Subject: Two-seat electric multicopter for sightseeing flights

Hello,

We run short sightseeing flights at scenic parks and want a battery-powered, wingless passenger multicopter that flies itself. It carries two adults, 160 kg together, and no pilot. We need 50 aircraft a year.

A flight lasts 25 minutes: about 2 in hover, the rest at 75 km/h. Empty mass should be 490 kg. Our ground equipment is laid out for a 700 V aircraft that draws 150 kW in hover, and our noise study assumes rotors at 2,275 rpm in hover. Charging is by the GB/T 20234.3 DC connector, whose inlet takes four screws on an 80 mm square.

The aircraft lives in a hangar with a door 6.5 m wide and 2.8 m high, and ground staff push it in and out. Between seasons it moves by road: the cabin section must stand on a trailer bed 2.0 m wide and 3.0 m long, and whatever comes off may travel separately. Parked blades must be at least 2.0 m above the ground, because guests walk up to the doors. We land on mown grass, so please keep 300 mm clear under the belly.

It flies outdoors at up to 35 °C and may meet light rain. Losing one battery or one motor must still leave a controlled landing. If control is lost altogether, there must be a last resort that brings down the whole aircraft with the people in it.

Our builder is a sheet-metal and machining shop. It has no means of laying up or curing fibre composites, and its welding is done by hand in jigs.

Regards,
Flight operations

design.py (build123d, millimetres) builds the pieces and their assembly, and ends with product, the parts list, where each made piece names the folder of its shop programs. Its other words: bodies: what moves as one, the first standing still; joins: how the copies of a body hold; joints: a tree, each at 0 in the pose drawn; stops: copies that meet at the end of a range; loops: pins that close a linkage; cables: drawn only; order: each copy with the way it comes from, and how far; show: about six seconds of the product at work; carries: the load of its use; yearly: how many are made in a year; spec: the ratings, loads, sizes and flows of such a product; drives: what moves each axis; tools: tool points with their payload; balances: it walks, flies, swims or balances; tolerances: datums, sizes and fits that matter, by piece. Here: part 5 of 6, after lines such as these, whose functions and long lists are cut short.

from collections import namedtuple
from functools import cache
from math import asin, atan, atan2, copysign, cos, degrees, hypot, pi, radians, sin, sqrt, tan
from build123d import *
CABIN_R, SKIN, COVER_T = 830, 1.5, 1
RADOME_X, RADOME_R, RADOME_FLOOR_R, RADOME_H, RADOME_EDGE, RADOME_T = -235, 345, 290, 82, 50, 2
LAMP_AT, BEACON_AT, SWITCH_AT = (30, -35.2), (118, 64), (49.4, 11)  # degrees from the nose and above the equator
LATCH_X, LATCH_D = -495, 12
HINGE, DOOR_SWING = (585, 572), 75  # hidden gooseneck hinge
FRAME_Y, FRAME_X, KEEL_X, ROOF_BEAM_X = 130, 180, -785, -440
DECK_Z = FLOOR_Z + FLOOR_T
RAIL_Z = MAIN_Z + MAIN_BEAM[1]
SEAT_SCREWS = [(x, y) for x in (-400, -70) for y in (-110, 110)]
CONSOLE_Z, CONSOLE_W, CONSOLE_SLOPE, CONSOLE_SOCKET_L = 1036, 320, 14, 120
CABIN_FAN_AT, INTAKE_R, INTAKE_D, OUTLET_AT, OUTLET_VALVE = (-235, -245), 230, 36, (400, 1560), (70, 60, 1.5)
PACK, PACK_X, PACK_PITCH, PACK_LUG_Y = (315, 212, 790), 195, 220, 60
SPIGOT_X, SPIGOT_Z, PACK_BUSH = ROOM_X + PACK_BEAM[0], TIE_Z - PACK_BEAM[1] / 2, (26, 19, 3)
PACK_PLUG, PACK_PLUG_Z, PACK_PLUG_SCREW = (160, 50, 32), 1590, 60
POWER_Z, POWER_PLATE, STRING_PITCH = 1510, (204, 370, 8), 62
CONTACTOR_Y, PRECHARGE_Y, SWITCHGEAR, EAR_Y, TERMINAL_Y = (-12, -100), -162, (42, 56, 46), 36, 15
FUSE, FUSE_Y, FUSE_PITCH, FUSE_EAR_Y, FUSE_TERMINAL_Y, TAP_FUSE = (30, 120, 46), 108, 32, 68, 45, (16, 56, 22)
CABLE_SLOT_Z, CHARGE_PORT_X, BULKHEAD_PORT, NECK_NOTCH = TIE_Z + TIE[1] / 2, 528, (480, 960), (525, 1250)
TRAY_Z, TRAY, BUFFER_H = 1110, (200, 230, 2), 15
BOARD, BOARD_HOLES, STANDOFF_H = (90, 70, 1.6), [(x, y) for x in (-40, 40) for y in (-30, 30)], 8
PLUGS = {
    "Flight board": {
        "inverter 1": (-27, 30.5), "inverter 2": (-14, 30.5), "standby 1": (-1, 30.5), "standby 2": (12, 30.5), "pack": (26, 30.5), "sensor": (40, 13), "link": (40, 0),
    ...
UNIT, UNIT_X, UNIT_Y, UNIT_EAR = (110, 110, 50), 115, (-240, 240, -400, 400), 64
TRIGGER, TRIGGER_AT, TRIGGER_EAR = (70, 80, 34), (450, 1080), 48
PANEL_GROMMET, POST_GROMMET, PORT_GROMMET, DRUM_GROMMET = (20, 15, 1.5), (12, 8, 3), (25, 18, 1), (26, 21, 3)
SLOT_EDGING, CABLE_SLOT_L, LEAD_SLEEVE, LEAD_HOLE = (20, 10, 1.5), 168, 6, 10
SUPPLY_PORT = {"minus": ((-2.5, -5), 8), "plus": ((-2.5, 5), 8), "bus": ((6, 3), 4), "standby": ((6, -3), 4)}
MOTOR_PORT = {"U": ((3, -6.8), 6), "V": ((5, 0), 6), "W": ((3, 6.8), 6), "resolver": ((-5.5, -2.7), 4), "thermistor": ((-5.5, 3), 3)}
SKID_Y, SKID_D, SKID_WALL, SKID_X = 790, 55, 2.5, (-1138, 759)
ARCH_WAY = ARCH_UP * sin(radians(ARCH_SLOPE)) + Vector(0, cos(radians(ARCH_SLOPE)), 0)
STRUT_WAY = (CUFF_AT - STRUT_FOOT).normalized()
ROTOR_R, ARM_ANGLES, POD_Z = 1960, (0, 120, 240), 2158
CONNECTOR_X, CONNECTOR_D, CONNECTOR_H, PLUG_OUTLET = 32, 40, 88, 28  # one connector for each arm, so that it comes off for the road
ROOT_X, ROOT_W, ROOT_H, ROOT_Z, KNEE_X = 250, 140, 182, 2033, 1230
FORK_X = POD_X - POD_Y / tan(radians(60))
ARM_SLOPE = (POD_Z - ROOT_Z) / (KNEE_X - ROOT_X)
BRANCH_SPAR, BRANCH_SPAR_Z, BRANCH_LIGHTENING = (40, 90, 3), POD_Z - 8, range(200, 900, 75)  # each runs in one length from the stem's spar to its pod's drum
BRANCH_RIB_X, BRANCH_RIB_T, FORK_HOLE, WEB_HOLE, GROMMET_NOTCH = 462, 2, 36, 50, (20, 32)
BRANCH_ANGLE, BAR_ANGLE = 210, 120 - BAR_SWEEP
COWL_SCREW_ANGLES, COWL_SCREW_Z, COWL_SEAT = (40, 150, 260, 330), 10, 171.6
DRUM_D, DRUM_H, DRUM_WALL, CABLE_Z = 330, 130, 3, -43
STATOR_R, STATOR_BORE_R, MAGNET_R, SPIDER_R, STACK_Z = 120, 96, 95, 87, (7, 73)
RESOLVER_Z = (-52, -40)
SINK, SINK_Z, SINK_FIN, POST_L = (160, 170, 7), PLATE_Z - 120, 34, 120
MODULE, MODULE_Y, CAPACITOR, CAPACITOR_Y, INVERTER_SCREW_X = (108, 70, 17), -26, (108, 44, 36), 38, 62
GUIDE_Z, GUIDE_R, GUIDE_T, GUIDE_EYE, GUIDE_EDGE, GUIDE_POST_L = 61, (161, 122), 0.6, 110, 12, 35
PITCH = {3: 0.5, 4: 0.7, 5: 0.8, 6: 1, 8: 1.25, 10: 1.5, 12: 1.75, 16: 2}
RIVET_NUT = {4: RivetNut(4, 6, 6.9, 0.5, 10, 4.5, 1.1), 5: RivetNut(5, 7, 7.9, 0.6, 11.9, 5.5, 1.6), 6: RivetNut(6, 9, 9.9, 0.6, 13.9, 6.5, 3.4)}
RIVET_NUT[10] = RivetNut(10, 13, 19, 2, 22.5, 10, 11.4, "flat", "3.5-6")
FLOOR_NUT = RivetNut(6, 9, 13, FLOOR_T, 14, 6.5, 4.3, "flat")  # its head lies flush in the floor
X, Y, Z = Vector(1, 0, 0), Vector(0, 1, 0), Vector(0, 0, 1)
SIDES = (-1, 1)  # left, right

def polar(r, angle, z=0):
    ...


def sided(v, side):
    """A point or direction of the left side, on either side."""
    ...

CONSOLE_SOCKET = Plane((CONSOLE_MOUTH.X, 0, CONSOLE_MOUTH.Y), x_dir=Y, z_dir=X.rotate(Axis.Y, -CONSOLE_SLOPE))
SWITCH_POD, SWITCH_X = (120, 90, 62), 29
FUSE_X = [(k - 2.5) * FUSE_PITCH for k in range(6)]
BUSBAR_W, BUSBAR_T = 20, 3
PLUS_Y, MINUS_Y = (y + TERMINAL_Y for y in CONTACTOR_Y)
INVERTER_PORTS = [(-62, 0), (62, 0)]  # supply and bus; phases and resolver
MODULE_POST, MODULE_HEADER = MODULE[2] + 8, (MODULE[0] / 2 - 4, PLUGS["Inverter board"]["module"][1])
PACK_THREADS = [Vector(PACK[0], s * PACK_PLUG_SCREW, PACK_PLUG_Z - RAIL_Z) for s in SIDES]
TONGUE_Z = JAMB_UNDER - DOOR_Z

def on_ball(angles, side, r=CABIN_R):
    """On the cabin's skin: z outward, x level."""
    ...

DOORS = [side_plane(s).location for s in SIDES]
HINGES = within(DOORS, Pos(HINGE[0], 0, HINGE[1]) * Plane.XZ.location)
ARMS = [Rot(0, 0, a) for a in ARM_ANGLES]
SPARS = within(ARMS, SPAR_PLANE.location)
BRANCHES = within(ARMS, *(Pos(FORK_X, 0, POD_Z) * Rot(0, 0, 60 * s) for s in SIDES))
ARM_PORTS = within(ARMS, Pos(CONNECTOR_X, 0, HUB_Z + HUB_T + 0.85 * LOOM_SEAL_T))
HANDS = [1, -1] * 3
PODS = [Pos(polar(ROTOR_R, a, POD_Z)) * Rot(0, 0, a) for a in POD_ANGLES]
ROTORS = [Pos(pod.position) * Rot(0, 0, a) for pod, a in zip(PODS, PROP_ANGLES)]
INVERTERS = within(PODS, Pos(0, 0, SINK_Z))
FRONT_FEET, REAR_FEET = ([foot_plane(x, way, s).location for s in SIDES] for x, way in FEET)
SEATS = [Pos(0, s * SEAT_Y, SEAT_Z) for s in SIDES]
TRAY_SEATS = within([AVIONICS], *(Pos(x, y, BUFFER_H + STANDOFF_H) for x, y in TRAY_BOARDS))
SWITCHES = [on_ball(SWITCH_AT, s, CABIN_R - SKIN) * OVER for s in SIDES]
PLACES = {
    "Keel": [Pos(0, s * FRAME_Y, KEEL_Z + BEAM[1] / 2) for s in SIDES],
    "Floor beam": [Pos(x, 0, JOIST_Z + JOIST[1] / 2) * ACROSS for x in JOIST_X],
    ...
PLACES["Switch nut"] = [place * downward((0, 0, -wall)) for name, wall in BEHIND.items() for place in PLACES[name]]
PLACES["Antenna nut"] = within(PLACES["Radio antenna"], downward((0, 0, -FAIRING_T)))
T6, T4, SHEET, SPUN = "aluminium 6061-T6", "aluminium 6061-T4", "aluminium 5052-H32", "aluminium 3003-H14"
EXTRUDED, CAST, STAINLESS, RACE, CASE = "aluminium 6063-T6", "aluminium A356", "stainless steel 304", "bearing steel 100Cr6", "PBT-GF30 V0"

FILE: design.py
WHITE, PALE, GREY, DARK, BLACK, ANODISED = "white paint", "#e6e9ee paint", "#a4a8ac paint", "#46484b paint", "black paint", "black anodised aluminium"
BLANKET = "felt"  # of ceramic fibre, for 1200 C
MOTOR = "frameless brushless motor 240 x 66, 118 N m, peak 177 N m, 31 kW, 700 V, 2900 rpm down to 600 V, with winding thermistors"
RESOLVER = "frameless resolver 64, bore 20, with SSI converter"
BEARINGS = ("sealed angular contact bearing 7206, 30 x 62 x 16, 23 kN", "sealed angular contact bearing 71911, 55 x 80 x 13, 18 kN")
GAS_SPRING = "stainless door gas spring 300 N, rod 6, tube 15, 60 of travel, flat eyes"
LATCH = "quarter-turn compression latch with detent and wing knob"
LANDING_LAMP = "LED landing lamp with three cells, 28 V 8 W, self-adhesive"
SEAT, HARNESS = "aircraft bucket seat with cushions", "four-point aircraft harness with bolt-on end fittings"
PARACHUTE = "ballistic rescue parachute for 750 kg, pressure-packed, with igniter and aramid webbing bridle 50 x 4, 80 kN"
ARM_CONNECTOR = "sealed circular connector, 4 x 100 A 1000 V, 16 signal contacts and one coax, keyed"


def made(material, finish="aluminium", **more):
    return {"material": material, "finish": finish, **more}


def standard(name):
    return {"bought": name}


def thread(d, z0, z1, at=(0, 0), male=False, pitch=None):
    return {"male": male, "d": d, "pitch": pitch or PITCH[d], "from": [*at, z0], "to": [*at, z1]}


def unit(name, grams, finish="black plastic", material=CASE, *threads):
    return {"bought": name, "grams": grams, "finish": finish, "material": material, **({"threads": list(threads)} if threads else {})}


def rivet_nut(nut):
    return unit(f"blind rivet nut M{nut.d}, {nut.kind} head, sheet {nut.grip}, steel", nut.grams, "zinc steel", "zinc steel", thread(nut.d, nut.thread - nut.length, -nut.length))


def standoff(length):
    name = f"hexagon standoff M5 x {length}, male and female, 10 across flats"
    return unit(name, round(0.23 * length), "aluminium", T6, thread(5, 0, 5.5, male=True), thread(5, -length, 12 - length))


def grommet(size, grams, kind="push-in rubber grommet for a {0} mm hole, {0} x {1}, {2} mm panel", material="rubber"):
    return {**unit(kind.format(*size), grams, "black rubber", material), "flexible": True}


BUSHING = thread(22, 0, -13, male=True, pitch=1.5)
TERMINALS, FUSE_TERMINALS = ([thread(d, FUSE[2], FUSE[2] - 12, at=(0, s * y)) for s in SIDES] for d, y in ((5, TERMINAL_Y), (6, FUSE_TERMINAL_Y)))
PIECES = {
    "Keel": made(T6, GREY),
    "Keel sleeve": made(T6, GREY),
    "Floor beam": made(T6, GREY),
    "Nose beam": made(T6, GREY),
    "Post": made(T6, GREY),
    "Main beam": made(T6, GREY),
    "Pillar": made(T6, GREY),
    "Roof beam": made(T6, GREY),
    "Roof sleeve": made(T6, GREY),
    "Battery rail": made(T6, GREY),
    "Sill": made(T6, GREY),
    "Top rail": made(T6, GREY),
    "Top tie": made(T6, GREY),
    "Pack beam": made(T6, GREY),
    "Belt beam": made(T6, GREY),
    "Belly plate": made(SHEET, WHITE),
    "Floor": made(SHEET, GREY),
    "Bulkhead": made(SHEET, GREY),
    "Fan wall": made(SHEET, BLACK),
    "Bay frame": made(SHEET, BLACK),
    "Inlet frame": made(SHEET, BLACK),
    "Bulkhead blanket": made(BLANKET, "white fabric"),
    "Wall blanket": made(BLANKET, "white fabric"),
    "Spine cover": made(SHEET, GREY),
    "Spine nut": rivet_nut(RIVET_NUT[4]),
    "Spine screw, thread lock": standard("ISO7380 M4x12"),
    "Left shell": made(T4, WHITE, inside=GREY),
    "Right shell": made(T4, WHITE, inside=GREY),
    "Windscreen": made("acrylic", "clear"),
    "Roof": made(T4, WHITE),
    "Left bay half": made(SHEET, WHITE),
    "Right bay half": made(SHEET, WHITE),
    "Bay cover": made(SHEET, DARK),
    "Bay cover nut": rivet_nut(RIVET_NUT[5]),
    "Bay cover screw, thread lock": standard("ISO7380 M5x16"),
    "Vent panel": made(SHEET, WHITE),
    "Vent nut": standard("CLINCH M4"),
    "Vent screw, thread lock": standard("ISO7380 M4x8"),
    "Rescue switch": unit("rescue disconnect switch 22 mm, latching, 2 NC, 28 V 6 A", 45, "black plastic", CASE, BUSHING),
    "Switch nut": unit("switch fixing nut M22 x 1.5", 4, "grey plastic", CASE, thread(22, 0, 4, pitch=1.5)),
    "Radome": made("ASA", "black plastic"),
    "Radome nut": standard("CLINCH M5"),
    "Radome post, thread lock": standoff(RADOME_H - RADOME_T),
    "Radome washer": unit("EPDM sealing washer 5.2 x 14 x 1.5", 0.3, "black rubber", "rubber EPDM"),
    "Radome screw, nylon patch": standard("ISO7380 M5x12"),
    "Radar altimeter": unit("radar altimeter 24 GHz, CAN, 28 V 2 W", 110),
    "Belly camera": unit("downward optical-flow camera, CAN, 28 V 2 W", 90),
    "Landing lamp": unit(LANDING_LAMP, 70, "white plastic"),
    "Lamp lens": unit(LANDING_LAMP, 6, "#3c4048 plastic", "PC"),
    "Position lamp": unit("LED position lamp 28 V 2 W, self-adhesive", 60, "white plastic"),
    "Door jamb": made(SHEET, WHITE),
    "Door frame": made(SHEET, PALE),
    "Door pane": made("acrylic", "clear"),
    "Door arm": made(T4, PALE),
    "Door seal": unit("hollow EPDM door seal 11 x 23, joined to a ring", 320, "black rubber", "rubber EPDM"),
    "Glazing bead": unit("EPDM glazing profile, joined to a ring", 130, "black rubber", "rubber EPDM"),
    "Door boss": made(T6, WHITE),
    "Hinge doubler": made(T6, PALE),
    "Gooseneck": made(T6, PALE),
    "Hinge hub": made(T6, PALE),
    "Hinge bush": unit("flanged bronze bush 12 x 14 x 15", 8, "bronze", "phosphor bronze"),
    "Hinge lug": made(T6, BLACK),
    "Door stop": made(T6, BLACK),
    "Hinge pin": unit("shoulder screw ISO 7379 12 x 70 M10", 90, "steel", STAINLESS, thread(10, -70, -86, male=True)),
    "Hinge nut": standard("ISO7040 M10"),
    "Gas spring tube": unit(GAS_SPRING, 53, BLACK, "mild steel S235"),
    "Gas spring rod": unit(GAS_SPRING, 27, "chrome", "steel C45"),
    "Spring pin, thread lock": unit("shoulder screw ISO 7379 6 x 12 M5, 12.9", 7, "zinc steel", "steel 42CrMo4", thread(5, -12, -20, male=True)),
    "Spring spacer": unit("spacer sleeve 6.2 x 10 x 5", 2, "steel", STAINLESS),
    "Latch housing": unit(LATCH, 25, "chrome", STAINLESS, thread(LATCH_D, 0, -20, male=True, pitch=1)),
    "Latch nut": unit("latch fixing nut M12 x 1", 2, "steel", STAINLESS, thread(LATCH_D, 0, 3, pitch=1)),
    "Latch handle": unit(LATCH, 60, WHITE, "aluminium A380", thread(4, TONGUE_Z - 27.5, TONGUE_Z - 17)),
    "Latch cam": unit("latch cam with inside lever, square bore 5.6", 70, "steel", STAINLESS),
    "Latch screw, thread lock": standard("ISO7380 M4x8"),
    "Door switch": unit("inductive door switch 28 V, range 4 mm, self-adhesive", 15),
    "Seat pedestal": made(SHEET, GREY),
    "Pedestal web": made(SHEET, GREY),
    "Pedestal nut": rivet_nut(FLOOR_NUT),
    "Pedestal screw, thread lock": standard("ISO4762 M6x20"),
    "Seat shell": unit(SEAT, 3800, DARK, "PA6-GF30", *(thread(6, 0, 13, at=p) for p in SEAT_SCREWS)),
    "Seat cushion": unit(SEAT, 1900, "#ddd8c8 leather", "foam"),
    "Harness": unit(HARNESS, 700, "#2438b0 fabric", "fabric"),
    "Belt fitting": unit(HARNESS, 25, "zinc steel", "steel 42CrMo4"),
    "Belt nut": rivet_nut(RIVET_NUT[10]),
    "Belt bolt, thread lock": standard("ISO4762 M10x30"),
    "Seat screw, thread lock": standard("ISO4762 M6x12"),
    "Console post": made(T6, GREY),
    "Console": made("PA12", BLACK),
    "Display": unit("bar touch display 11 inch, CAN, 28 V 8 W", 450),
    "Switch pod": made("PA12", GREY),
    "Emergency stop button": unit("emergency stop button 22 mm, 40 mm head, guarded, 2 NC, 28 V 6 A", 60, "red plastic", CASE, BUSHING),
    "Parachute button": unit("guarded parachute release button 22 mm, 2 NO", 70, "black plastic", CASE, BUSHING),
    "Master switch": unit("panel key switch 22 mm, 2 positions, maintained, 3 NO, 28 V 6 A", 76, "black plastic", CASE, BUSHING),
    "Parachute trigger": unit("automatic parachute trigger with its own sensors and supply, arming key, shunted igniter output and 2 NC", 240, "red plastic"),
    "Trigger screw, thread lock": standard("ISO7380 M4x8"),
    "Trigger nut": standard("CLINCH M4"),
    "Power plate": made("phenolic laminate", "brown plastic"),
    "Power plate screw, thread lock": standard("ISO7380 M4x8"),
    "Fuse": unit("fuse 100 A 1000 V DC in its holder", 190, "white plastic", CASE, *FUSE_TERMINALS),
    "Tap fuse": unit("fuse 10 x 38, 4 A 1000 V DC, in its holder", 30, "white plastic"),
    "Contactor": unit("sealed contactor 150 A 900 V DC, coil 28 V 4 W", 190, "black plastic", CASE, *TERMINALS),
    "Precharge unit": unit("precharge relay 1000 V with 220 ohm resistor, coil 28 V", 70),
    "Switchgear screw, thread lock": standard("ISO4762 M4x10"),
    "Busbar": made("copper", "copper"),
    "Return bar": made("copper", "copper"),
    "Busbar screw, thread lock": standard("ISO4762 M5x12"),
    "Fuse screw, thread lock": standard("ISO4762 M6x12"),
    "Avionics tray": made(SHEET),
    "Tray buffer": unit("rubber buffer 15 x 15, M4 female at both ends", 7, "black rubber", "rubber NR", thread(4, 0, 7), thread(4, BUFFER_H, 8)),
    "Tray screw, thread lock": standard("ISO7380 M4x8"),
    "Board standoff": standard("STANDOFF M3x8"),
    "Flight board": made("FR4", "green plastic"),
    "Safety board": made("FR4", "green plastic"),
    "Avionics screw, thread lock": standard("ISO4762 M3x6"),
    "DC converter": unit("isolated DC converter 700 V to 28 V 300 W with ORing diode", 750, "aluminium", T6),
    "Backup battery": unit("backup battery 28 V 4 Ah with protection and thermistor", 800),
    "Data link": unit("data radio with three GNSS receivers for position and heading, and flight recorder, 28 V 12 W", 500, DARK, T6),
    "Unit screw, thread lock": standard("ISO4762 M5x12"),
    "Battery pack": unit("lithium battery pack 700 V 23 Ah 16100 Wh with BMS protection, insulation monitor, 160 A fuse, charge contactor and thermistors", 70000, BLACK, SHEET,
                         *({**thread(6, 0, 0), "from": list(at), "to": list(at - X * 16)} for at in PACK_THREADS)),
    "Sill nut": rivet_nut(RIVET_NUT[6]),
    "Pack bush": grommet(PACK_BUSH, 3),
    "Pack screw, thread lock": standard("ISO4762 M6x20"),
    "Pack plug": unit("right-angle battery plug 1000 V, 2 x 150 A and 2 x 80 A, with signal and interlock contacts, touch-proof", 320, "#f07010 plastic"),
    "Plug screw, nylon patch": standard("ISO4762 M6x45"),
    "Earth tag": unit("ring terminal M6 for 6 mm2, tinned", 2, "steel", "copper"),
    "Earth screw, thread lock": standard("ISO4762 M6x20"),
    "Bay fan": unit("axial fan 140 x 140 x 25, 28 V 6 W", 190),
    "Fire shutter": unit("back-draught shutter 140 x 140 with stainless flaps", 120, "steel", STAINLESS),
    "Fan nut": standard("CLINCH M4"),
    "Fan screw, thread lock": standard("ISO4762 M4x40"),
    "Cabin fan": unit("axial fan 140 x 140 x 25, 28 V 3 W", 190),
    "Cabin fan nut": standard("CLINCH M4"),
    "Cabin fan screw, thread lock": standard("ISO4762 M4x30"),
    "Outlet valve": grommet(OUTLET_VALVE, 14, "push-in silicone non-return flap valve for a {0} mm hole, {2} mm panel", "silicone"),
    "Charge inlet": unit("DC charge inlet GB/T 20234.3, 1000 V 80 A, with cap and interlock switch", 600),
    "Inlet nut": standard("CLINCH M5"),
    "Inlet screw, thread lock": standard("ISO7380 M5x12"),
    "Panel grommet": grommet(PANEL_GROMMET, 1.9),
    "Slot edging": grommet(SLOT_EDGING, 25, "fire-stop silicone cable entry strip for a {2} mm panel, 9 cables", "silicone"),
    "Post grommet": grommet(POST_GROMMET, 1),
    "Wall grommet": grommet(PORT_GROMMET, 2),
    "Drum grommet": grommet(DRUM_GROMMET, 2.4),
    "Inverter grommet": grommet(PORT_GROMMET, 3, "sealing grommet IP67 for a {0} mm hole, 4 cables", "rubber EPDM"),
    "Phase grommet": grommet(PORT_GROMMET, 3, "sealing grommet IP67 for a {0} mm hole, 5 cables", "rubber EPDM"),
    "Left skid": made(T6, WHITE),
    "Right skid": made(T6, WHITE),
    "Skid plug": unit(f"domed rubber tube plug for {SKID_D} x {SKID_WALL}", 45, "white rubber", "rubber EPDM"),
    "Skid tread": made(SHEET, GREY),
    "Eye fork": made(SHEET, WHITE),
    "Eye ring": made(T6, WHITE),
    "Ring screw, thread lock": standard("ISO4762 M8x16"),
    "Ear screw, nylon patch": standard("ISO7380 M6x30"),
    "Eye screw": standard("ISO4762 M8x80"),
    "Eye nut": standard("ISO7040 M8"),
    "Front arch": made(T6, BLACK),
    "Arch clamp": made(T6, BLACK),
    "Clamp screw, thread lock": standard("ISO4762 M10x140"),
    "Front foot": made(CAST, BLACK),
    "Rear strut": made(CAST, BLACK),
    "Saddle nut": rivet_nut(RIVET_NUT[6]),
    "Saddle screw, thread lock": standard("ISO7380 M6x25"),
    "Left strut socket": made(T6, GREY),
    "Right strut socket": made(T6, GREY),
    "Strut bolt": standard("ISO4762 M10x150"),
    "Strut nut": standard("ISO7040 M10"),
    "Strut cuff": made("PA12", WHITE),
    "Strut gaiter": made("rubber EPDM", "black rubber"),
    "Cuff screw": standard("TAPPING 3.5x9.5"),
    "Lower hub plate": made(T6, DARK),
    "Upper hub plate": made(T6, DARK),
    "Hub cheek": made(T6, DARK),
    "Hub web": made(T6, DARK),
    "Loom seal": made("rubber EPDM", "black rubber"),
    "Arm socket": unit(f"jam-nut socket of a {ARM_CONNECTOR}", 110, DARK, T6, thread(CONNECTOR_D, 0, -22, male=True, pitch=1.5), thread(CONNECTOR_D, 4, 18, male=True, pitch=1.5)),
    "Socket nut": unit("connector jam nut M40 x 1.5", 8, "aluminium", T6, thread(CONNECTOR_D, 0, 5, pitch=1.5)),
    "Arm plug": unit(f"right-angle plug of a {ARM_CONNECTOR}", 190, DARK, T6, thread(CONNECTOR_D, 6, 18, pitch=1.5)),
    "Hub bolt": standard("ISO4762 M12x110"),
    "Hub nut": standard("ISO7040 M12"),
    "Hub panel": made(SHEET, DARK),
    "Hub panel screw, thread lock": standard("ISO7380 M4x8"),
    "Hub fairing": made(T4, WHITE),
    "Fairing screw, thread lock": standard("ISO7380 M4x8"),
    "Radio antenna": unit("stub antenna 2.4 GHz, panel mount", 25, "white plastic", CASE, thread(8, 0, -12, male=True, pitch=1)),
    "Antenna nut": unit("antenna fixing nut M8 x 1", 2, "steel", STAINLESS, thread(8, 0, 3, pitch=1)),
    "Parachute can": made(T6, WHITE),
    "Parachute": unit(PARACHUTE, 15000, "#d06018 fabric", "fabric"),
    "Parachute lid": made("ASA", "white plastic"),
    "Bridle": unit(PARACHUTE, 90, "#d8c890 fabric", "fabric"),
    "Bridle bolt": standard("ISO4762 M16x100"),
    "Bridle nut": standard("ISO7040 M16"),
    "Arm spar": made(T6, DARK),
    "Left branch spar": made(T6, DARK),
    "Right branch spar": made(T6, DARK),
    "Spar sleeve": made(T6),
    "Spar shim": made(T6),
    "Spar bolt": standard("ISO4762 M12x90"),
    "Spar nut": standard("ISO7040 M12"),
    "Root rib": made(T6, WHITE),
    "Outer rib": made(T6, WHITE),
    "Branch rib": made(T6, WHITE),
    "Upper arm shell": made(T4, WHITE),
    "Lower arm shell": made(T4, WHITE),
    "GNSS antenna": unit("dual-band GNSS antenna, self-adhesive", 130, "white plastic"),
    "Ring bar": made(T6, WHITE),
    "Bar plug": made(T6),
    "Bar screw, thread lock": standard("ISO10642 M6x12"),
    "Bar nut": standard("CLINCH M6"),
    "Pod drum": made(T6, BLACK),
    "Drum ring": made(T6, BLACK),
    "Cowl standoff": unit("stand-off rivet nut M4", 2, "aluminium", SHEET, thread(4, COWL_SEAT - DRUM_D / 2, -DRUM_WALL)),
    "Cowl screw, thread lock": standard("ISO7380 M4x8"),
    "Cowl plug": {**unit("rubber blanking plug for a 12 mm hole", 0.8, "grey rubber", "rubber EPDM"), "flexible": True},
    "Left upper cowl": made(SPUN, WHITE),
    "Right upper cowl": made(SPUN, WHITE),
    "Left lower cowl": made(SPUN, WHITE),
    "Right lower cowl": made(SPUN, WHITE),
    "Motor plate": made(T6, BLACK),
    "Lower end shield": made(T6),
    "Motor housing": made(EXTRUDED, ANODISED),
    "Upper end shield": made(T6, ANODISED),
    "Motor stator": unit(MOTOR, 6450, "copper", "electrical steel M270-35A"),
    "Resolver stator": unit(RESOLVER, 120, "steel", "electrical steel M270-35A"),
    "Motor screw, thread lock": standard("ISO4762 M8x20"),
    "Stator screw, thread lock": standard("ISO4762 M6x12"),
    "Tie screw, thread lock": standard("ISO4762 M5x120"),
    "Cooling jacket": made(SPUN, ANODISED),
    "Cowl seal": made("foam", "black rubber"),
    "Lower bearing outer ring": unit(BEARINGS[0], 130, "steel", RACE),
    "Lower bearing inner ring": unit(BEARINGS[0], 70, "steel", RACE),
    "Upper bearing outer ring": unit(BEARINGS[1], 105, "steel", RACE),
    "Upper bearing inner ring": unit(BEARINGS[1], 75, "steel", RACE),
    "Motor shaft": made("aluminium 7075-T6"),
    "Shaft key": unit("parallel key DIN 6885 A 12 x 8 x 56", 40, "steel", "steel C45"),
    "Rotor spider": made(EXTRUDED),
    "Motor magnet ring": unit(MOTOR, 2240, "blackened steel", "steel C45"),
    "Preload spacer": made("aluminium 7075-T6"),
    "Resolver rotor": unit(RESOLVER, 50, "steel", "electrical steel M270-35A"),
    "Shaft nut": unit("bearing nut KM6 M30 x 1.5", 43, "steel", "steel C45", thread(30, 0, -7, pitch=1.5)),
    "Tab washer": unit("tab lock washer MB6", 5, "steel", "steel DC01"),
    "Spinner backplate": made(T6),
    "Impeller": made("PA6-GF30", "black plastic"),
    "Impeller screw, nylon patch": standard("ISO7380 M4x10"),
    "Anticlockwise propeller": made("ash", PALE),
    "Clockwise propeller": made("ash", PALE),
    "Crush plate": made(T6),
    "Crush bolt, thread lock": standard("ISO4762 M8x90"),
    "Spinner": made(SPUN, WHITE),
    "Spinner screw, thread lock": standard("ISO7380 M4x8"),
    "Inverter post, thread lock": standoff(POST_L),
    "Post screw, thread lock": standard("ISO4762 M5x16"),
    "Heat sink": made(EXTRUDED, ANODISED),
    "Inverter cover": made(SHEET, BLACK),
    "Power module": unit("SiC three-phase power module 1200 V 150 A with isolated gate drivers and current sensors", 420, "black plastic", CASE, *(thread(3, MODULE_POST, MODULE[2], at=p) for p in BOARD_HOLES)),
    "Link capacitor": unit("DC link film capacitor 100 uF 900 V", 260, "grey plastic"),
    "Module screw, thread lock": standard("ISO4762 M4x10"),
    "Inverter board": made("FR4", "green plastic"),
    "Inverter board screw, thread lock": standard("ISO4762 M3x6"),
    "Inverter cover screw, thread lock": standard("ISO7380 M4x8"),
    "Cover sealant": unit("neutral silicone sealant", 2, "black rubber", "silicone"),
    "Air guide": made(SPUN, ANODISED),
    "Guide post, thread lock": standoff(GUIDE_POST_L),
    "Guide screw, nylon patch": standard("ISO7380 M5x10"),
    "Beam cap": made(T6, GREY),
    "Spar cap": made(T6, DARK),
    "Arch saddle": made(T6, BLACK),
}
for piece_name, entry in PIECES.items():
    if "bought" not in entry:
        entry["folder"] = piece_name.lower().replace(" ", "_")
LOCKED = {name.partition(",")[0]: name for name in PIECES if "," in name}


def every(*names):
    return [f"{LOCKED.get(name, name)}-{k + 1}" for name in names for k in range(len(PLACES[name]))]


def share(index, count, *names):
    """The copies that belong to one of count like units."""
    return [copy for name in names for each in [len(PLACES[name]) // count] for copy in every(name)[index * each : (index + 1) * each]]


def place_of(copy):
    name, _, number = copy.rpartition("-")
    return PLACES[name.partition(",")[0]][int(number) - 1]


def way_of(place, local=Z):
    return (place * Pos(local)).position - place.position


def handed(pod, left, right):
    return f"{(left, right)[pod % 2]}-{pod // 2 + 1}"


def propeller_of(pod):
    return handed(pod, "Anticlockwise propeller", "Clockwise propeller")


# ---------------------------------------------------------------- bodies and joints

SIDE_NAMES = ("left", "right")
TURNING = ["Motor shaft", "Shaft key", "Rotor spider", "Motor magnet ring", "Preload spacer", "Resolver rotor", "Shaft nut", "Tab washer", "Lower bearing inner ring",
           "Upper bearing inner ring", "Spinner backplate", "Impeller", "Impeller screw", "Crush plate", "Crush bolt", "Spinner", "Spinner screw"]
SWINGING = ["Door frame", "Door pane", "Door arm", "Door seal", "Glazing bead", "Door boss", "Hinge doubler", "Gooseneck", "Hinge hub", "Hinge bush", "Latch housing", "Latch nut"]
BODIES, JOINTS, DRIVES, LOOPS, STOPS = {"airframe": []}, [], [], [], []


def joint(name, on, members, place, way, kind="hinge", **more):
    BODIES[name] = members
    JOINTS.append({"name": name, "type": kind, "on": on, "moves": name, "at": list(place.position), "axis": list(way), **more})


# With two people a rotor lifts 1235 N at 2275 rpm and 99 N m; at 2900 rpm and 172 N m it lifts 2070 N, until the packs are empty at 600 V.
# With a pack lost all six rotors run on. With a motor lost its opposite idles, and four rotors lift 1.12 times what hovering takes
for k, pod in enumerate(PODS):
    joint(f"rotor {k + 1}", "airframe", share(k, 6, *TURNING) + [propeller_of(k)], pod, Z * HANDS[k])
    DRIVES.append({"joint": f"rotor {k + 1}", "by": share(k, 6, "Motor stator", "Motor magnet ring"), "rated": 118, "peak": 177, "speed": 2900 * 6, "brake": False})
for k, name in enumerate(SIDE_NAMES):
    axis, latch = -way_of(HINGES[k]), PLACES["Latch handle"][k]
    joint(f"{name} door", "airframe", share(k, 2, *SWINGING) + share(2 * k + 1, 4, "Spring pin", "Spring spacer"), HINGES[k], axis, range=[0, DOOR_SWING], after={f"{name} latch": 90})
    joint(f"{name} latch", f"{name} door", share(k, 2, "Latch handle", "Latch cam", "Latch screw"), latch, way_of(latch), range=[0, 90], holds_by=share(k, 2, "Latch housing", "Latch handle"))
    joint(f"{name} spring tube", "airframe", share(k, 2, "Gas spring tube"), PLACES["Gas spring tube"][k], axis)
    joint(f"{name} spring rod", f"{name} spring tube", share(k, 2, "Gas spring rod"), PLACES["Gas spring rod"][k], -way_of(HINGES[k], X), "slide")
    LOOPS.append({"between": [f"{name} spring rod", f"{name} door"], "at": list(PLACES["Gas spring rod"][k].position), "axis": list(axis)})
    STOPS.append({"joint": f"{name} door", "at": DOOR_SWING, "between": share(k, 2, "Gooseneck", "Door stop")})


# ---------------------------------------------------------------- joins; all welds are TIG

def paired(how, *pairs):
    """Joins the copies of two pieces in step: each copy of the rarer piece takes its share of the other."""
    joins = []
    for first, second in pairs:
        a, b = (every(*names) if isinstance(names, tuple) else every(names) for names in (first, second))
        count = max(len(a), len(b))
        joins += [[a[k * len(a) // count], b[k * len(b) // count], how] for k in range(count)]
    return joins

SHELLS, BAY, SKID, SOCKETS, BRANCH_SPARS = ((f"Left {name}", f"Right {name}") for name in ("shell", "bay half", "skid", "strut socket", "branch spar"))
BAY_FRAMES = ("Bay frame", "Inlet frame")
JOINS = [
    *paired("weld", ("Keel", "Post"), ("Keel", "Belly plate"), ("Floor", "Floor beam"), ("Floor", "Nose beam"), ("Floor", "Console post"),
            ("Keel", "Keel sleeve"), ("Roof beam", "Roof sleeve"), ("Main beam", "Beam cap"),
            ("Post", "Main beam"), ("Pillar", "Main beam"), ("Pillar", "Roof beam"), ("Battery rail", "Main beam"), ("Battery rail", "Sill"), ("Top rail", "Pillar"),
            ("Top rail", "Top tie"), ("Bulkhead", "Pillar"), ("Fan wall", "Bulkhead"), ("Fan wall", "Sill"), (BAY, "Sill"), (BAY, "Top tie"), BAY, SHELLS,
            (SHELLS, "Belly plate"), (SHELLS, "Floor"), (SHELLS, BAY), (SHELLS, "Roof"), (BAY, "Roof"), (SHELLS, "Door jamb"), (BAY, "Door jamb"),
            (BAY, "Hinge lug"), ("Door jamb", "Hinge lug"), ("Door stop", "Hinge lug"), (SOCKETS, "Main beam"),
            ("Door frame", "Hinge doubler"), ("Hinge doubler", "Gooseneck"), ("Gooseneck", "Hinge hub"), ("Front arch", "Front foot"),
            ("Hub cheek", "Lower hub plate"), ("Hub cheek", "Upper hub plate"), ("Hub web", "Lower hub plate"), ("Hub web", "Upper hub plate"),
            ("Arm spar", "Outer rib"), ("Arm spar", "Spar cap"),
            ("Root rib", "Lower arm shell"), ("Root rib", "Upper arm shell"), ("Outer rib", "Lower arm shell"), ("Upper arm shell", "Lower arm shell"),
            ("Pod drum", "Motor plate"), ("Pod drum", "Drum ring"), ("Seat pedestal", "Pedestal web"), ("Bulkhead", "Main beam"),
            (BAY_FRAMES, "Fan wall"), (BAY_FRAMES, "Sill"), (BAY_FRAMES, "Top tie"), (BAY, BAY_FRAMES), (BAY, "Fan wall"), (BAY, "Bulkhead"), (BAY, "Main beam"),
            ("Fan wall", "Main beam"), ("Fan wall", "Top tie"), ("Top rail", "Bulkhead"),
            ("Pack beam", "Bulkhead"), ("Pack beam", "Top rail"), ("Pack beam", "Fan wall"), ("Belt beam", "Pillar"), ("Belt beam", "Bulkhead")),
    *([f"Pod drum-{k + 1}", shell, "weld"] for k in range(6) for shell in share((k + 1) // 2 % 3, 3, "Upper arm shell", "Lower arm shell")),
    *([handed(k, *BRANCH_SPARS), other, "weld"] for k in range(6) for other in (f"Arm spar-{(k + 1) % 6 // 2 + 1}", f"Pod drum-{k + 1}", f"Branch rib-{(k + 1) % 6 + 1}")),
    *([keel, beam, "weld"] for keel in every("Keel") for beam in every("Floor beam", "Nose beam")),
    *([f"Hub cheek-{n}", f"Hub web-{n}", "weld"] for n in (1, 2)),
    *paired("glue", (SHELLS, "Windscreen"), (SHELLS, "Landing lamp"), (SHELLS, "Position lamp"), (SHELLS, "Strut cuff"), (SHELLS, "Switch pod"),
            ("Strut cuff", "Strut gaiter"), ("Belly plate", ("Radar altimeter", "Belly camera")),
            ("Door frame", "Door pane"), ("Door frame", "Door seal"), ("Door frame", "Glazing bead"), ("Door pane", "Door arm"), ("Door pane", "Door boss"),
            ("Door jamb", "Door switch"), ("Console", "Console post"), ("Console", "Display"), (SKID, "Skid tread"),
            ("Bulkhead", "Bulkhead blanket"), ("Fan wall", "Wall blanket"), ("Parachute can", "Roof"), ("Rotor spider", "Motor magnet ring"), ("Arm spar", "Spar sleeve"),
            ("Motor housing", "Cooling jacket"), ("Drum ring", "Cowl seal"), ("Motor shaft", "Resolver rotor"), ("Lower end shield", "Resolver stator"), ("Lower hub plate", "Loom seal")),
    *paired("glue", ("Arm spar", "Root rib")),  # filled after the arm is welded, so that no weld softens the spar where it is bent most
    *paired("glue", ("Parachute lid", "Hub fairing")),  # a soft bead that the parachute tears open
    *paired("glue", ("Upper arm shell", "Outer rib"), ("Upper arm shell", "Branch rib"), ("Lower arm shell", "Branch rib")),  # it cures as the arm is aged
    *paired("glue", ("Upper arm shell", "GNSS antenna"), ("Arm spar", "Spar shim"), ("Inverter cover", "Cover sealant")),
    *([f"Ring bar-{k // 2 + 1}", f"Bar plug-{k + 1}", "glue"] for k in range(6)),
    *paired("press", (BAY, "Vent nut"), ("Avionics tray", "Board standoff"), ("Hinge hub", "Hinge bush"), (SKID, "Skid plug"), ("Fan wall", "Fan nut"), ("Belly plate", "Radome nut"),
            ("Lower end shield", "Lower bearing outer ring"), ("Upper end shield", "Upper bearing outer ring"), ("Motor shaft", "Upper bearing inner ring"),
            ("Motor shaft", "Lower bearing inner ring"), ("Pod drum", "Bar nut"), ("Inlet frame", "Inlet nut"), ("Bulkhead", "Trigger nut"), ("Belly plate", "Cabin fan nut")),
    *paired("glue", ("Motor housing", "Motor stator")),  # heat-conducting epoxy; 100 K of warming pull on it with 2 MPa
    # Rivet nuts are pulled until a collar folds behind the wall
    *paired("crimp", ("Pod drum", "Cowl standoff"), ("Pillar", "Spine nut"), (("Sill", "Top tie"), "Bay cover nut"), ("Floor beam", "Pedestal nut"),
            ("Sill", "Sill nut"), (SKID, "Saddle nut")),
    *paired("snap", (("Belly plate", "Floor", "Bulkhead", "Bulkhead"), "Panel grommet"), ("Bulkhead", "Slot edging"), ("Bulkhead", "Outlet valve"),
            ("Pack beam", "Pack bush"), ("Console post", "Post grommet"), ("Pod drum", "Drum grommet"), ("Inverter cover", "Inverter grommet"), ("Inverter cover", "Phase grommet")),
    ["Fan wall-2", "Wall grommet-1", "snap"],
    *([handed(k, "Left upper cowl", "Right upper cowl"), f"Cowl plug-{k + 1}", "snap"] for k in range(6)),
]


# ---------------------------------------------------------------- order of assembly

def put(members, way=None, travel=300):
    return [{"put": members, **({"from": list(way.normalized()), "travel": travel} if way is not None else {})}]


def singly(members, way, travel=300):
    return [step for copy in members for step in put([copy], way, travel)]


def led(members, *moves):
    return [{"put": members, "path": [list(move) for move in moves]}]


def fasten(members, travel=15, *further):
    """Screws, nuts and plugs go in along their own axes; further moves lead on outward; those that point one way share a step."""
    ways = {}
    for copy in members:
        ways.setdefault(tuple(round(v, 3) + 0 for v in way_of(place_of(copy))), []).append(copy)
    axes = [(alike, way_of(place_of(alike[0]))) for alike in ways.values()]
    return [step for alike, axis in axes for step in (led(alike, axis * travel, *further) if further else put(alike, axis, travel))]


def aside(name, *steps):
    return [{"group": name, "steps": [step for some in steps for step in some]}]


BY_WINDSCREEN, BY_VENT = -X * 1500, [Y * side * 400 for side in SIDES]


def frame_order():
    walls = []
    for k in range(2):
        walls += aside(f"fan wall {k + 1}", put(share(k, 2, "Fan wall")), fasten(share(k, 2, "Fan nut"))) + put([f"@fan wall {k + 1}"], X, 400)
    return [
        *put(every("Keel")), *put(every("Keel sleeve", "Floor beam", "Nose beam"), Z), *put(every("Post"), Z), *put(every("Belly plate"), -Z),
        *fasten(every("Radome nut", "Cabin fan nut")), *put(every("Floor"), Z),
        *put(every("Console post"), Z), *put(every("Main beam"), Z), *fasten(every("Beam cap")),
        *put(every("Pillar"), Z), *put(every("Roof beam"), Z), *put(every("Roof sleeve"), Z),
        *put(every("Belt beam"), X), *aside("bulkhead", put(every("Bulkhead")), fasten(every("Trigger nut"))), *put(["@bulkhead"], X),
        *put(every("Battery rail", "Top rail"), X), *put(every("Pack beam"), X, 400), *walls, *put(every("Sill", "Top tie"), X),
        *aside("inlet frame", put(every("Inlet frame")), fasten(every("Inlet nut"))), *singly([*every("Bay frame"), "@inlet frame"], X),
    ]


def skin_order(k):
    one, side, out = (lambda *names: share(k, 2, *names)), SIDES[k], way_of(DOORS[k])
    lugs, pin, down = one("Hinge lug"), way_of(HINGES[k]), -sided(STRUT_WAY, side)
    return [
        *aside(f"bay half {k + 1}", put(every(BAY[k])), put(one("Door jamb"), out), put(lugs, -out), put(one("Door stop"), pin, 80), fasten(one("Vent nut"))),
        *put(every(SHELLS[k]), Y * side, 900), *put([f"@bay half {k + 1}"], Y * side, 900), *put(every(SOCKETS[k]), down),
    ]


def gear_order(k):
    one, side = (lambda *names: share(k, 2, *names)), SIDES[k]
    down, steps, by_door = -sided(STRUT_WAY, side), [], (-X * 400, Z * 500, Y * side * 1200)
    for e in (2 * k, 2 * k + 1):
        eye = [share(e, 4, name) for name in ("Eye ring", "Eye fork", "Ring screw", "Ear screw")]
        steps += aside(f"wheel eye {e + 1}", put(eye[0]), put(eye[1], -Z), fasten(eye[2] + eye[3], 70)) + put([f"@wheel eye {e + 1}"], Z, 60)
    return [
        *put(one("Strut cuff"), down), *fasten(one("Cuff screw"), 10),
        *put(one("Strut gaiter"), down), *put(one("Rear strut"), down), *fasten(one("Strut bolt"), 152, *by_door), *fasten(one("Strut nut"), 21, *by_door),
        *aside(f"skid {k + 1}", put(every(SKID[k])), fasten(one("Saddle nut"), 20)),
        *put([f"@skid {k + 1}"], -way_of(FRONT_FEET[k], Y) - way_of(REAR_FEET[k], Y)), *fasten(one("Saddle screw"), 26), *fasten(one("Skid plug"), 30), *put(one("Skid tread"), Z, 40),
        *steps, *fasten(one("Eye screw"), 90), *fasten(one("Eye nut"), 20),
    ]


def arm_order(k):
    one, branches, nuts = (lambda *names: share(k, 3, *names)), [], []
    along = way_of(SPARS[k], X)
    for pod in (2 * k, (2 * k - 1) % 6):
        spar = handed(pod, *BRANCH_SPARS)
        branches += singly([spar, *share((pod + 1) % 6, 6, "Branch rib")], way_of(place_of(spar), X), 600)
        branches += aside(f"drum {pod + 1}", put(share(pod, 6, "Pod drum")), singly(share(pod, 6, "Motor plate", "Drum ring"), Z)) + put([f"@drum {pod + 1}"], Z)
        nuts += fasten(share(pod, 6, "Cowl standoff"))
        nuts += [step for nut in share(pod, 6, "Bar nut") for step in fasten([nut], 30, Z * (200 if place_of(nut).position.Z > POD_Z else -200))]
    return [
        *aside(f"arm {k + 1}", put(one("Arm spar")), singly(one("Root rib", "Outer rib", "Spar cap"), along, 1000),
               branches, put(one("Lower arm shell"), -Z), put(one("Upper arm shell"), Z), nuts, put(one("Spar sleeve", "Spar shim"), -along)),
        *put([f"@arm {k + 1}"], along), *fasten(one("Spar bolt"), 92), *fasten(one("Spar nut"), 26),
    ]


def bar_order(k):
    plugs = share(k, 3, "Bar plug")
    return [*aside(f"bar {k + 1}", put(share(k, 3, "Ring bar")), *(put([p], -way_of(place_of(p)), 40) for p in plugs)), *put([f"@bar {k + 1}"], Z), *fasten(share(k, 3, "Bar screw"))]


def pod_order(k):
    one, n = (lambda *names: share(k, 6, *names)), k + 1
    return [
        *aside(f"rotor set {n}", put(one("Upper end shield")), put(one("Upper bearing outer ring", "Upper bearing inner ring"), Z), put(one("Motor shaft"), Z),
               put(one("Shaft key"), way_of(ROTORS[k], X), 20), put(one("Rotor spider"), -Z), put(one("Motor magnet ring"), -Z), put(one("Preload spacer"), -Z)),
        *aside(f"motor {n}", put(one("Motor housing")), put(one("Motor stator"), Z), fasten(one("Stator screw"), 30), put(one("Lower end shield"), -Z),
               put([f"@rotor set {n}"], Z), fasten(one("Tie screw"), 130), put(one("Cooling jacket"), Z),
               put(one("Lower bearing outer ring", "Lower bearing inner ring"), -Z), singly(one("Tab washer", "Shaft nut", "Resolver rotor", "Resolver stator"), -Z)),
        *fasten(one("Drum grommet"), 20, -Z * 100), *put([f"@motor {n}"], Z), *fasten(one("Motor screw"), 20), *put(one("Inverter post"), -Z),
        *aside(f"inverter {n}", put(one("Heat sink")), singly(one("Power module", "Link capacitor"), Z), fasten(one("Module screw")), put(one("Inverter board"), Z),
               fasten(one("Inverter board screw")), put(one("Inverter cover"), Z), fasten(one("Inverter cover screw", "Inverter grommet", "Phase grommet")),
               [{"put": one("Cover sealant"), "in_place": "poured"}]),
        *put([f"@inverter {n}"], -Z), *fasten(one("Post screw"), 20), *put(one("Guide post"), -Z), *put(one("Air guide"), -Z), *fasten(one("Guide screw")), *put(one("Cowl seal"), Z),
        *put([handed(k, "Left upper cowl", "Right upper cowl")], Z), *put([handed(k, "Left lower cowl", "Right lower cowl")], -Z), *fasten(one("Cowl screw", "Cowl plug")),
    ]


def propeller_order(k):
    one = lambda *names: share(k, 6, *names)
    return [*aside(f"backplate {k + 1}", put(one("Spinner backplate")), put(one("Impeller"), -Z), fasten(one("Impeller screw"))),
            *singly([f"@backplate {k + 1}", propeller_of(k), *one("Crush plate")], Z), *fasten(one("Crush bolt"), 100), *put(one("Spinner"), Z), *fasten(one("Spinner screw"))]


def seat_order(k):
    one = lambda *names: share(k, 2, *names)
    return [*(step for copy in one("Belt fitting", "Belt bolt") for step in fasten([copy], 80, Vector(-200, (SEATS[k].position.Y - place_of(copy).position.Y) / 2), BY_WINDSCREEN)),
            *aside(f"pedestal {k + 1}", put(one("Seat pedestal")), put(one("Pedestal web"), -Z)),
            *led([f"@pedestal {k + 1}"], Z * 400, Y * SIDES[k] * 900), *fasten(one("Pedestal screw"), 600, BY_WINDSCREEN),
            *led(one("Seat shell", "Seat cushion"), Z * 50, BY_WINDSCREEN), {"put": one("Harness"), "in_place": "threaded"},
            *(step for screw in one("Seat screw") for step in fasten([screw], 102, -Y * place_of(screw).position.Y, Z * 600, BY_WINDSCREEN))]


def switch_order(k):
    one = lambda *names: share(k, 2, *names)
    return [*aside(f"switches {k + 1}", put(one("Switch pod")), fasten(one("Emergency stop button", "Parachute button"), 60), fasten(every("Switch nut")[2 + k : 6 : 2], 70)),
            *led([f"@switches {k + 1}"], way_of(SWITCHES[k]) * 300, BY_WINDSCREEN)]


def door_order(k):
    one, out, pin = (lambda *names: share(k, 2, *names)), way_of(DOORS[k]), way_of(HINGES[k])
    spacers, aft = one("Spring spacer"), (way_of(DOORS[k], X) * 70, out * 300)
    past_lugs = (-out * 40, pin * -SIDES[k] * 250, way_of(DOORS[k], X) * -50, out * 300)
    return [
        *aside(f"door {k + 1}", put(one("Door frame")), singly(one("Hinge doubler", "Gooseneck"), -out), put(one("Hinge hub"), pin, 60), fasten(one("Hinge bush"), 20),
               singly(one("Door pane", "Glazing bead", "Door arm", "Door boss"), out), put(one("Door seal"), -out, 25), put(one("Latch housing", "Latch handle"), out, 60), fasten(one("Latch nut"), 60)),
        {"put": [f"@door {k + 1}"], "turn": {"at": list(HINGES[k].position), "axis": list(-pin), "angle": DOOR_SWING},
         "path": [list(way_of(DOORS[k], X) * x + out * z) for x, z in ((-70, -2), (-45, 34), (0, 400))]},
        *fasten(one("Hinge pin"), 90, *aft), *fasten(one("Hinge nut"), 20, *aft), *led(one("Latch cam"), -out * 300, BY_WINDSCREEN), *fasten(one("Latch screw"), 250, BY_WINDSCREEN),
        *led(one("Door switch"), -out * 40, way_of(DOORS[k], X) * 200, -out * 300, BY_WINDSCREEN),  # set to the locked tongue with a feeler gauge
        *led(one("Gas spring tube", "Gas spring rod"), *past_lugs), *led(spacers, *past_lugs), *fasten(one("Spring pin")[:1], 21, *past_lugs), *fasten(one("Spring pin")[1:], 45, *aft),
    ]


SPINE_WAY, EARTH_WAY = (-X * 300, -Y * 1200), (110, -X * 100, BY_VENT[1])
ORDER = [
    *frame_order(), *skin_order(0), *skin_order(1), *put(every("Roof"), Z),
    *fasten(every("Pedestal nut"), 600, BY_WINDSCREEN), *fasten(every("Belt nut"), 250, BY_WINDSCREEN), *fasten(every("Spine nut", "Bay cover nut")),
    *fasten(every("Sill nut")[:-1], 20, X * 100), *fasten(every("Sill nut")[-1:], *EARTH_WAY),
    *fasten(every("Panel grommet", "Slot edging", "Outlet valve", "Post grommet", "Wall grommet", "Pack bush")),
    *led(every("Bulkhead blanket"), X * 100, Z * 10, X * 400), *(step for k in range(2) for step in led(share(k, 2, "Wall blanket"), -Y * SIDES[k] * 20, X * 400)),
    *fasten(every("Master switch"), 50, -Y * 400), *fasten(every("Switch nut")[6:], 200, BY_VENT[0]),
    *aside("front legs", put(every("Front arch")), *(put([foot], -sided(ARCH_WAY, side)) for foot, side in zip(every("Front foot"), SIDES))),
    *put(every("Arch saddle"), -Z), *put(["@front legs"], -Z), *put(every("Arch clamp"), -Z), *fasten(every("Clamp screw"), 600, BY_WINDSCREEN), *gear_order(0), *gear_order(1),
    *aside("hub", put(every("Lower hub plate")), put(every("Hub cheek"), Z), put(every("Hub web"), Z), put(every("Upper hub plate"), Z)),
    *put(["@hub"], Z), *fasten(every("Hub bolt"), 500, BY_WINDSCREEN), *fasten(every("Hub nut"), 25), *put(every("Loom seal"), Z),
    *fasten(every("Arm socket"), 200), *fasten(every("Socket nut"), 500, BY_WINDSCREEN),
    *(step for order in (arm_order, bar_order) for k in range(3) for step in order(k)),
    *fasten(every("Arm plug"), 200), *fasten(every("Bridle bolt"), 200), *fasten(every("Bridle nut"), 200),
    *(step for k in range(6) for step in pod_order(k)),
    *aside("distribution", put(every("Power plate")), put(every("Fuse", "Tap fuse", "Contactor", "Precharge unit"), -X), fasten(every("Switchgear screw")),
           put(every("Busbar", "Return bar"), -X), fasten(every("Busbar screw", "Fuse screw"))),
    *led(["@distribution"], *SPINE_WAY), *fasten(every("Power plate screw")),
    *aside("avionics", put(every("Avionics tray")), put(every("Board standoff"), X), put(every("Tray buffer"), X), fasten(every("Tray screw")[:4]),
           put(every("Flight board", "Safety board"), -X), fasten(every("Avionics screw"))),
    *led(["@avionics"], *SPINE_WAY), *fasten(every("Tray screw")[4:]),
    *put(every("DC converter", "Backup battery", "Data link"), Z, 100), *fasten(every("Unit screw")), *fasten(every("Parachute trigger")), *fasten(every("Trigger screw")),
    *led(every("Spine cover"), -X * 325, -Z * 110, -Y * 1200), *fasten(every("Spine screw"), 20, Vector(-1500, 0, -150)),
    *fasten(every("Cabin fan"), 600, BY_WINDSCREEN), *fasten(every("Cabin fan screw"), 600, BY_WINDSCREEN),
    *seat_order(0), *seat_order(1), *put(every("Console"), CONSOLE_SOCKET.z_dir, CONSOLE_SOCKET_L + 30), *fasten(every("Display")),
    *switch_order(0), *switch_order(1), *door_order(0), *door_order(1), *put(every("Windscreen"), -X, 500),
    *fasten(every("Landing lamp", "Lamp lens", "Position lamp"), 30), *put(every("Radar altimeter", "Belly camera", "Radome post"), -Z, 100),
    *put(every("Radome"), -Z, 100), *fasten(every("Radome washer")), *fasten(every("Radome screw")),
    *(step for k in range(2) for copy in share(k, 2, "Fire shutter", "Bay fan") for step in led([copy], BY_VENT[k])), *fasten(every("Fan screw"), 400),
    *fasten(every("Rescue switch"), 40), *(step for k in range(2) for step in fasten(every("Switch nut")[k : k + 1], 32, way_of(DOORS[k], X) * -100, Z * 150 - Y * SIDES[k] * 30, BY_VENT[k])),
    *fasten(every("Earth tag"), *EARTH_WAY), *fasten(every("Earth screw"), *EARTH_WAY),
    *fasten(every("Charge inlet"), 70), *fasten(every("Inlet screw")),
    *put(every("Battery pack"), X, 400), *fasten(every("Pack screw"), 22), *fasten(every("Pack plug"), 80), *fasten(every("Plug screw"), 60),
    *(step for k in range(2) for step in put(share(k, 2, "Vent panel"), way_of(DOORS[k]), 20)), *fasten(every("Vent screw")),
    *put(every("Bay cover"), X), *fasten(every("Bay cover screw"), 20),
    *(step for k in range(6) for step in propeller_order(k)), *fasten(every("GNSS antenna")),
    *(step for copy in every("Hub panel") for step in put([copy], Z)), *fasten(every("Hub panel screw")),
    *aside("fairing", put(every("Hub fairing")), fasten(every("Radio antenna", "Antenna nut"), 20)),
    *singly([*every("Parachute can", "Parachute"), "@fairing"], Z), {"put": every("Bridle"), "in_place": "threaded"},
    *put(every("Parachute lid"), Z), *fasten(every("Fairing screw")),
]


# ---------------------------------------------------------------- cables
# 700 V, 215 A in hover: three packs, each with its own 160 A fuse, feed one bus on 25 mm2 cores through a contactor in each pole; any two carry the flight.
# Both poles float; the packs' monitors take turns to measure their insulation from the airframe, and a fault prevents arming and charging.
# Each inverter (92 A at peak, 10 mm2) has a 100 A fuse on the bus, each converter and precharge lead one of 4 A.
# Each inverter (150 A) drives one motor on three 10 mm2 phases, and its board reads that motor's resolver and thermistor.
# 28 V, 5 A: two rails on the safety board, each with one converter and the backup battery; every branch has a fuse, and each lane hangs on both rails.
# The cabin fan runs with the bay fans whenever the master key is on.
# Two stop loops run side by side through master key, both stop buttons, both rescue switches and the parachute trigger. Either holds the contactors; each switch opens both.
# The master key also parts the backup battery, so that nothing stays live.
# Each flight board switches one pack's contactors. It has three CAN buses, each terminated at its two ends: to its two inverters,
# as standby to the next lane's two, and to its pack, the data link and one of display, radar and camera. Two read a door switch, the third the charge inlet's interlock.
# The parachute trigger needs none of this: once its key arms it, it fires on a fall, a tumble or either button.
# Plugs and lugs are crimped on after the cables are pulled; the small ones, their terminal screws, the braided sleeves in the arms and the ties every 200 are left out

ORANGE, SIGNAL, LOW_VOLT = "#f07010 rubber", "grey rubber", "black rubber"
CORE_X, BUS_X, LOOM_X, LOOM_Z, LANE_PITCH = 112, 104, 124, 878, 5
TERMINAL_X, TAP_X, WAY_Z = FRAME_X - POWER_PLATE[2] - SWITCHGEAR[2], FRAME_X - POWER_PLATE[2] - TAP_FUSE[2], DECK_Z + 4
BAR_X, PACK_PLUG_X, PACK_PLUG_TOP, OVER_PACK_Z = TERMINAL_X - BUSBAR_T, CHARGE_PORT_X, PACK_PLUG_Z + PACK_PLUG[1] / 2, RAIL_Z + PACK[2] + 24
CABLES = []


def cable(d, finish, *corners):
    """Straight from corner to corner, with bends of three and a half diameters."""
    corners = [Vector(c) for c in corners]
    ways = [(b - a).normalized() for a, b in zip(corners, corners[1:])]
    leads = [0, *(3.5 * d * tan(radians(u.get_angle(v)) / 2) + 0.2 for u, v in zip(ways, ways[1:])), 0]
    points = []
    for a, b, way, before, after in zip(corners, corners[1:], ways, leads, leads[1:]):
        spare = (b - a).length - before - after
        points += [(a + way * before, way), (b - way * after, way)] if spare > 1 else [(a + (b - a) * before / (before + after), way)]
    CABLES.append({"d": d, "finish": finish, "through": [["airframe", [round(c, 2) for c in p], [round(c, 4) for c in way]] for p, way in points]})


def on(place, *points):
    return [(place * Pos(p)).position for p in points]


def from_plug(board, name, x):
    """Off one of the four boards on the tray, forward to a layer behind the spine cover."""
    plug = on(TRAY_SEATS[board], (*PLUGS["Safety board" if board == 3 else "Flight board"][name], BOARD[2] + 0.5))[0]
    return [plug, (x, plug.Y, plug.Z)]


def up_the_spine(x, lane, z, top):
    """Up between the pillars and over the spine cover, to a point under the hole in the roof."""
    return [(x, lane, z), (top.X, top.Y, z)]


def to_socket(arm, pin, x, lane, z):
    end = on(ARM_PORTS[arm], (*pin, -22))[0]
    return [*up_the_spine(x, lane, z, end), end]


def in_spar(arm, x, across=0, high=0):
    return on(ARMS[arm], (x, across, ROOT_Z + (x - ROOT_X) * ARM_SLOPE + high))[0]


def to_inverter(pod, name, high, end):
    """From the arm's plug through both spars, the branch and the drum."""
    arm, hand, (u, v) = (pod + 1) // 2 % 3, HANDS[pod], SUPPLY_PORT[name][0]
    entry, port = PODS[pod] * Rot(0, 0, hand * BRANCH_ANGLE) * Pos(0, -0.85 * v, CABLE_Z + u), Vector(INVERTER_PORTS[0]) + Vector(u, v)
    return [
        *(in_spar(arm, x, hand * 10, high) for x in (CONNECTOR_X + PLUG_OUTLET, FORK_X + 10 / tan(radians(60)))),
        *on(BRANCHES[2 * arm + (hand > 0)], (BRANCH_RIB_X, 0, BRANCH_SPAR_Z - POD_Z + high)), *on(entry, (400, 0, 0), (125, 0, 0)),
        *on(PODS[pod], port + Z * (CABLE_Z + u), port + Z * (SINK_Z + 50), Vector(end) + Z * SINK_Z),
    ]


def under_the_cover(x, lane, front):
    return [(x, lane, 960), (x, lane, LOOM_Z), (front, lane, LOOM_Z)]


def to_unit(k, x, lane, front, offset=0):
    return [*under_the_cover(x, lane, front), (front, UNIT_Y[k] + offset, LOOM_Z), (UNIT_X - UNIT[0] / 2, UNIT_Y[k] + offset, LOOM_Z)]


def along_the_floor(board, name, lane, end):
    return [*from_plug(board, name, LOOM_X), *under_the_cover(LOOM_X, lane, 38), (38, lane, WAY_Z), (end, lane, WAY_Z)]


def up_the_skin(azimuth, side, *heights):
    return [on_ball((azimuth, h), side, CABIN_R - 12).position for h in heights]


def to_trigger(x, lane, across):
    y, z = TRIGGER_AT[0] + across, TRIGGER_AT[1] - TRIGGER[1] / 2
    return [*under_the_cover(x, lane, 26), (34, y, 945), (FRAME_X - 20, y, 985), (FRAME_X - 20, y, z)]


def through_bulkhead(board, plug, side, lane, y, z):
    hole = Vector(FRAME_X, side * BULKHEAD_PORT[0] + y, BULKHEAD_PORT[1] + z)
    return [*from_plug(board, plug, LOOM_X), *under_the_cover(LOOM_X, side * lane, 20), hole - X * 148, hole + X * 40]


def to_button(k, x, across):
    """Up the door pillar and into the switch pod."""
    side = SIDES[k]
    return [*up_the_skin(SWITCH_AT[0] + across / 12, side, -38.7, -26, -13, 0), *on(SWITCHES[k], (side * across, 70, 14), (side * across, 34, 14), (side * x, 16, 10), (side * x, 0, SWITCH_POD[2] - 44.5))]


for k, pod in enumerate(PODS):
    arm, hand, inverter, y = (k + 1) // 2 % 3, HANDS[k], INVERTERS[k], -FUSE_X[k]
    plugs = {name: (u, MODULE_Y + v, MODULE_POST + BOARD[2] + 0.5) for name, (u, v) in PLUGS["Inverter board"].items()}
    feeds = {"minus": (BAR_X - 4.2, y / 2 + copysign(6, y), POWER_Z + MINUS_Y), "plus": (TERMINAL_X - 4.2, y, POWER_Z + FUSE_Y + FUSE_TERMINAL_Y)}
    for s, (name, (x, start, z)), lane in zip(SIDES, feeds.items(), (y + copysign(8.5, y), y)):
        cable(8, ORANGE, (x, start, z), (CORE_X, start, z + 22), (CORE_X, lane, z + 110), *to_socket(arm, (-9 * s, 8 * hand), CORE_X, lane, 1850 + 8 * k))
        cable(8, ORANGE, *to_inverter(k, name, 10 * s, (-59, 20 + 5 * s, 20)))
    for s, name, board, plug in zip(SIDES, ("bus", "standby"), (k % 3, (k - 1) % 3), ("inverter", "standby")):
        lane = LANE_PITCH * (2 * k - 5 + s / 2)
        cable(4, SIGNAL, *from_plug(board, f"{plug} {k // 3 + 1}", BUS_X), (BUS_X, lane, 1290), *to_socket(arm, (2.3 * s, 13 * hand), BUS_X, lane, 1902))
        cable(4, SIGNAL, *to_inverter(k, name, 2.5 * s, plugs[name]))
    port = {name: Vector(INVERTER_PORTS[1]) + Vector(at) for name, (at, _) in MOTOR_PORT.items()}
    for phase, name in enumerate("UVW", -1):
        vent = polar(103, 4 * phase - 22.5)
        cable(6, ORANGE, *on(inverter, (MODULE[0] / 2 + 3, MODULE_Y + 18 + 12 * phase, 10), port[name] + Z * 48, port[name] + Z * 74), *on(pod, vent - Z * 40, vent + Z * (STACK_Z[0] - 12)))
    cable(4, SIGNAL, *on(inverter, plugs["resolver"], port["resolver"] + Z * 50, port["resolver"] + Z * 72), *on(pod, (27, 0, RESOLVER_Z[0] - 1)))
    cable(3, SIGNAL, *on(inverter, plugs["thermistor"], port["thermistor"] + Z * 52, port["thermistor"] + Z * 70), *on(pod, polar(103, 22.5, -38), polar(103, 22.5, STACK_Z[0] - 12)))
    cable(1, SIGNAL, *on(inverter, plugs["module"], (*plugs["module"][:2], 46), *((MODULE_HEADER[0], MODULE_Y + MODULE_HEADER[1], z) for z in (46, MODULE_POST))))
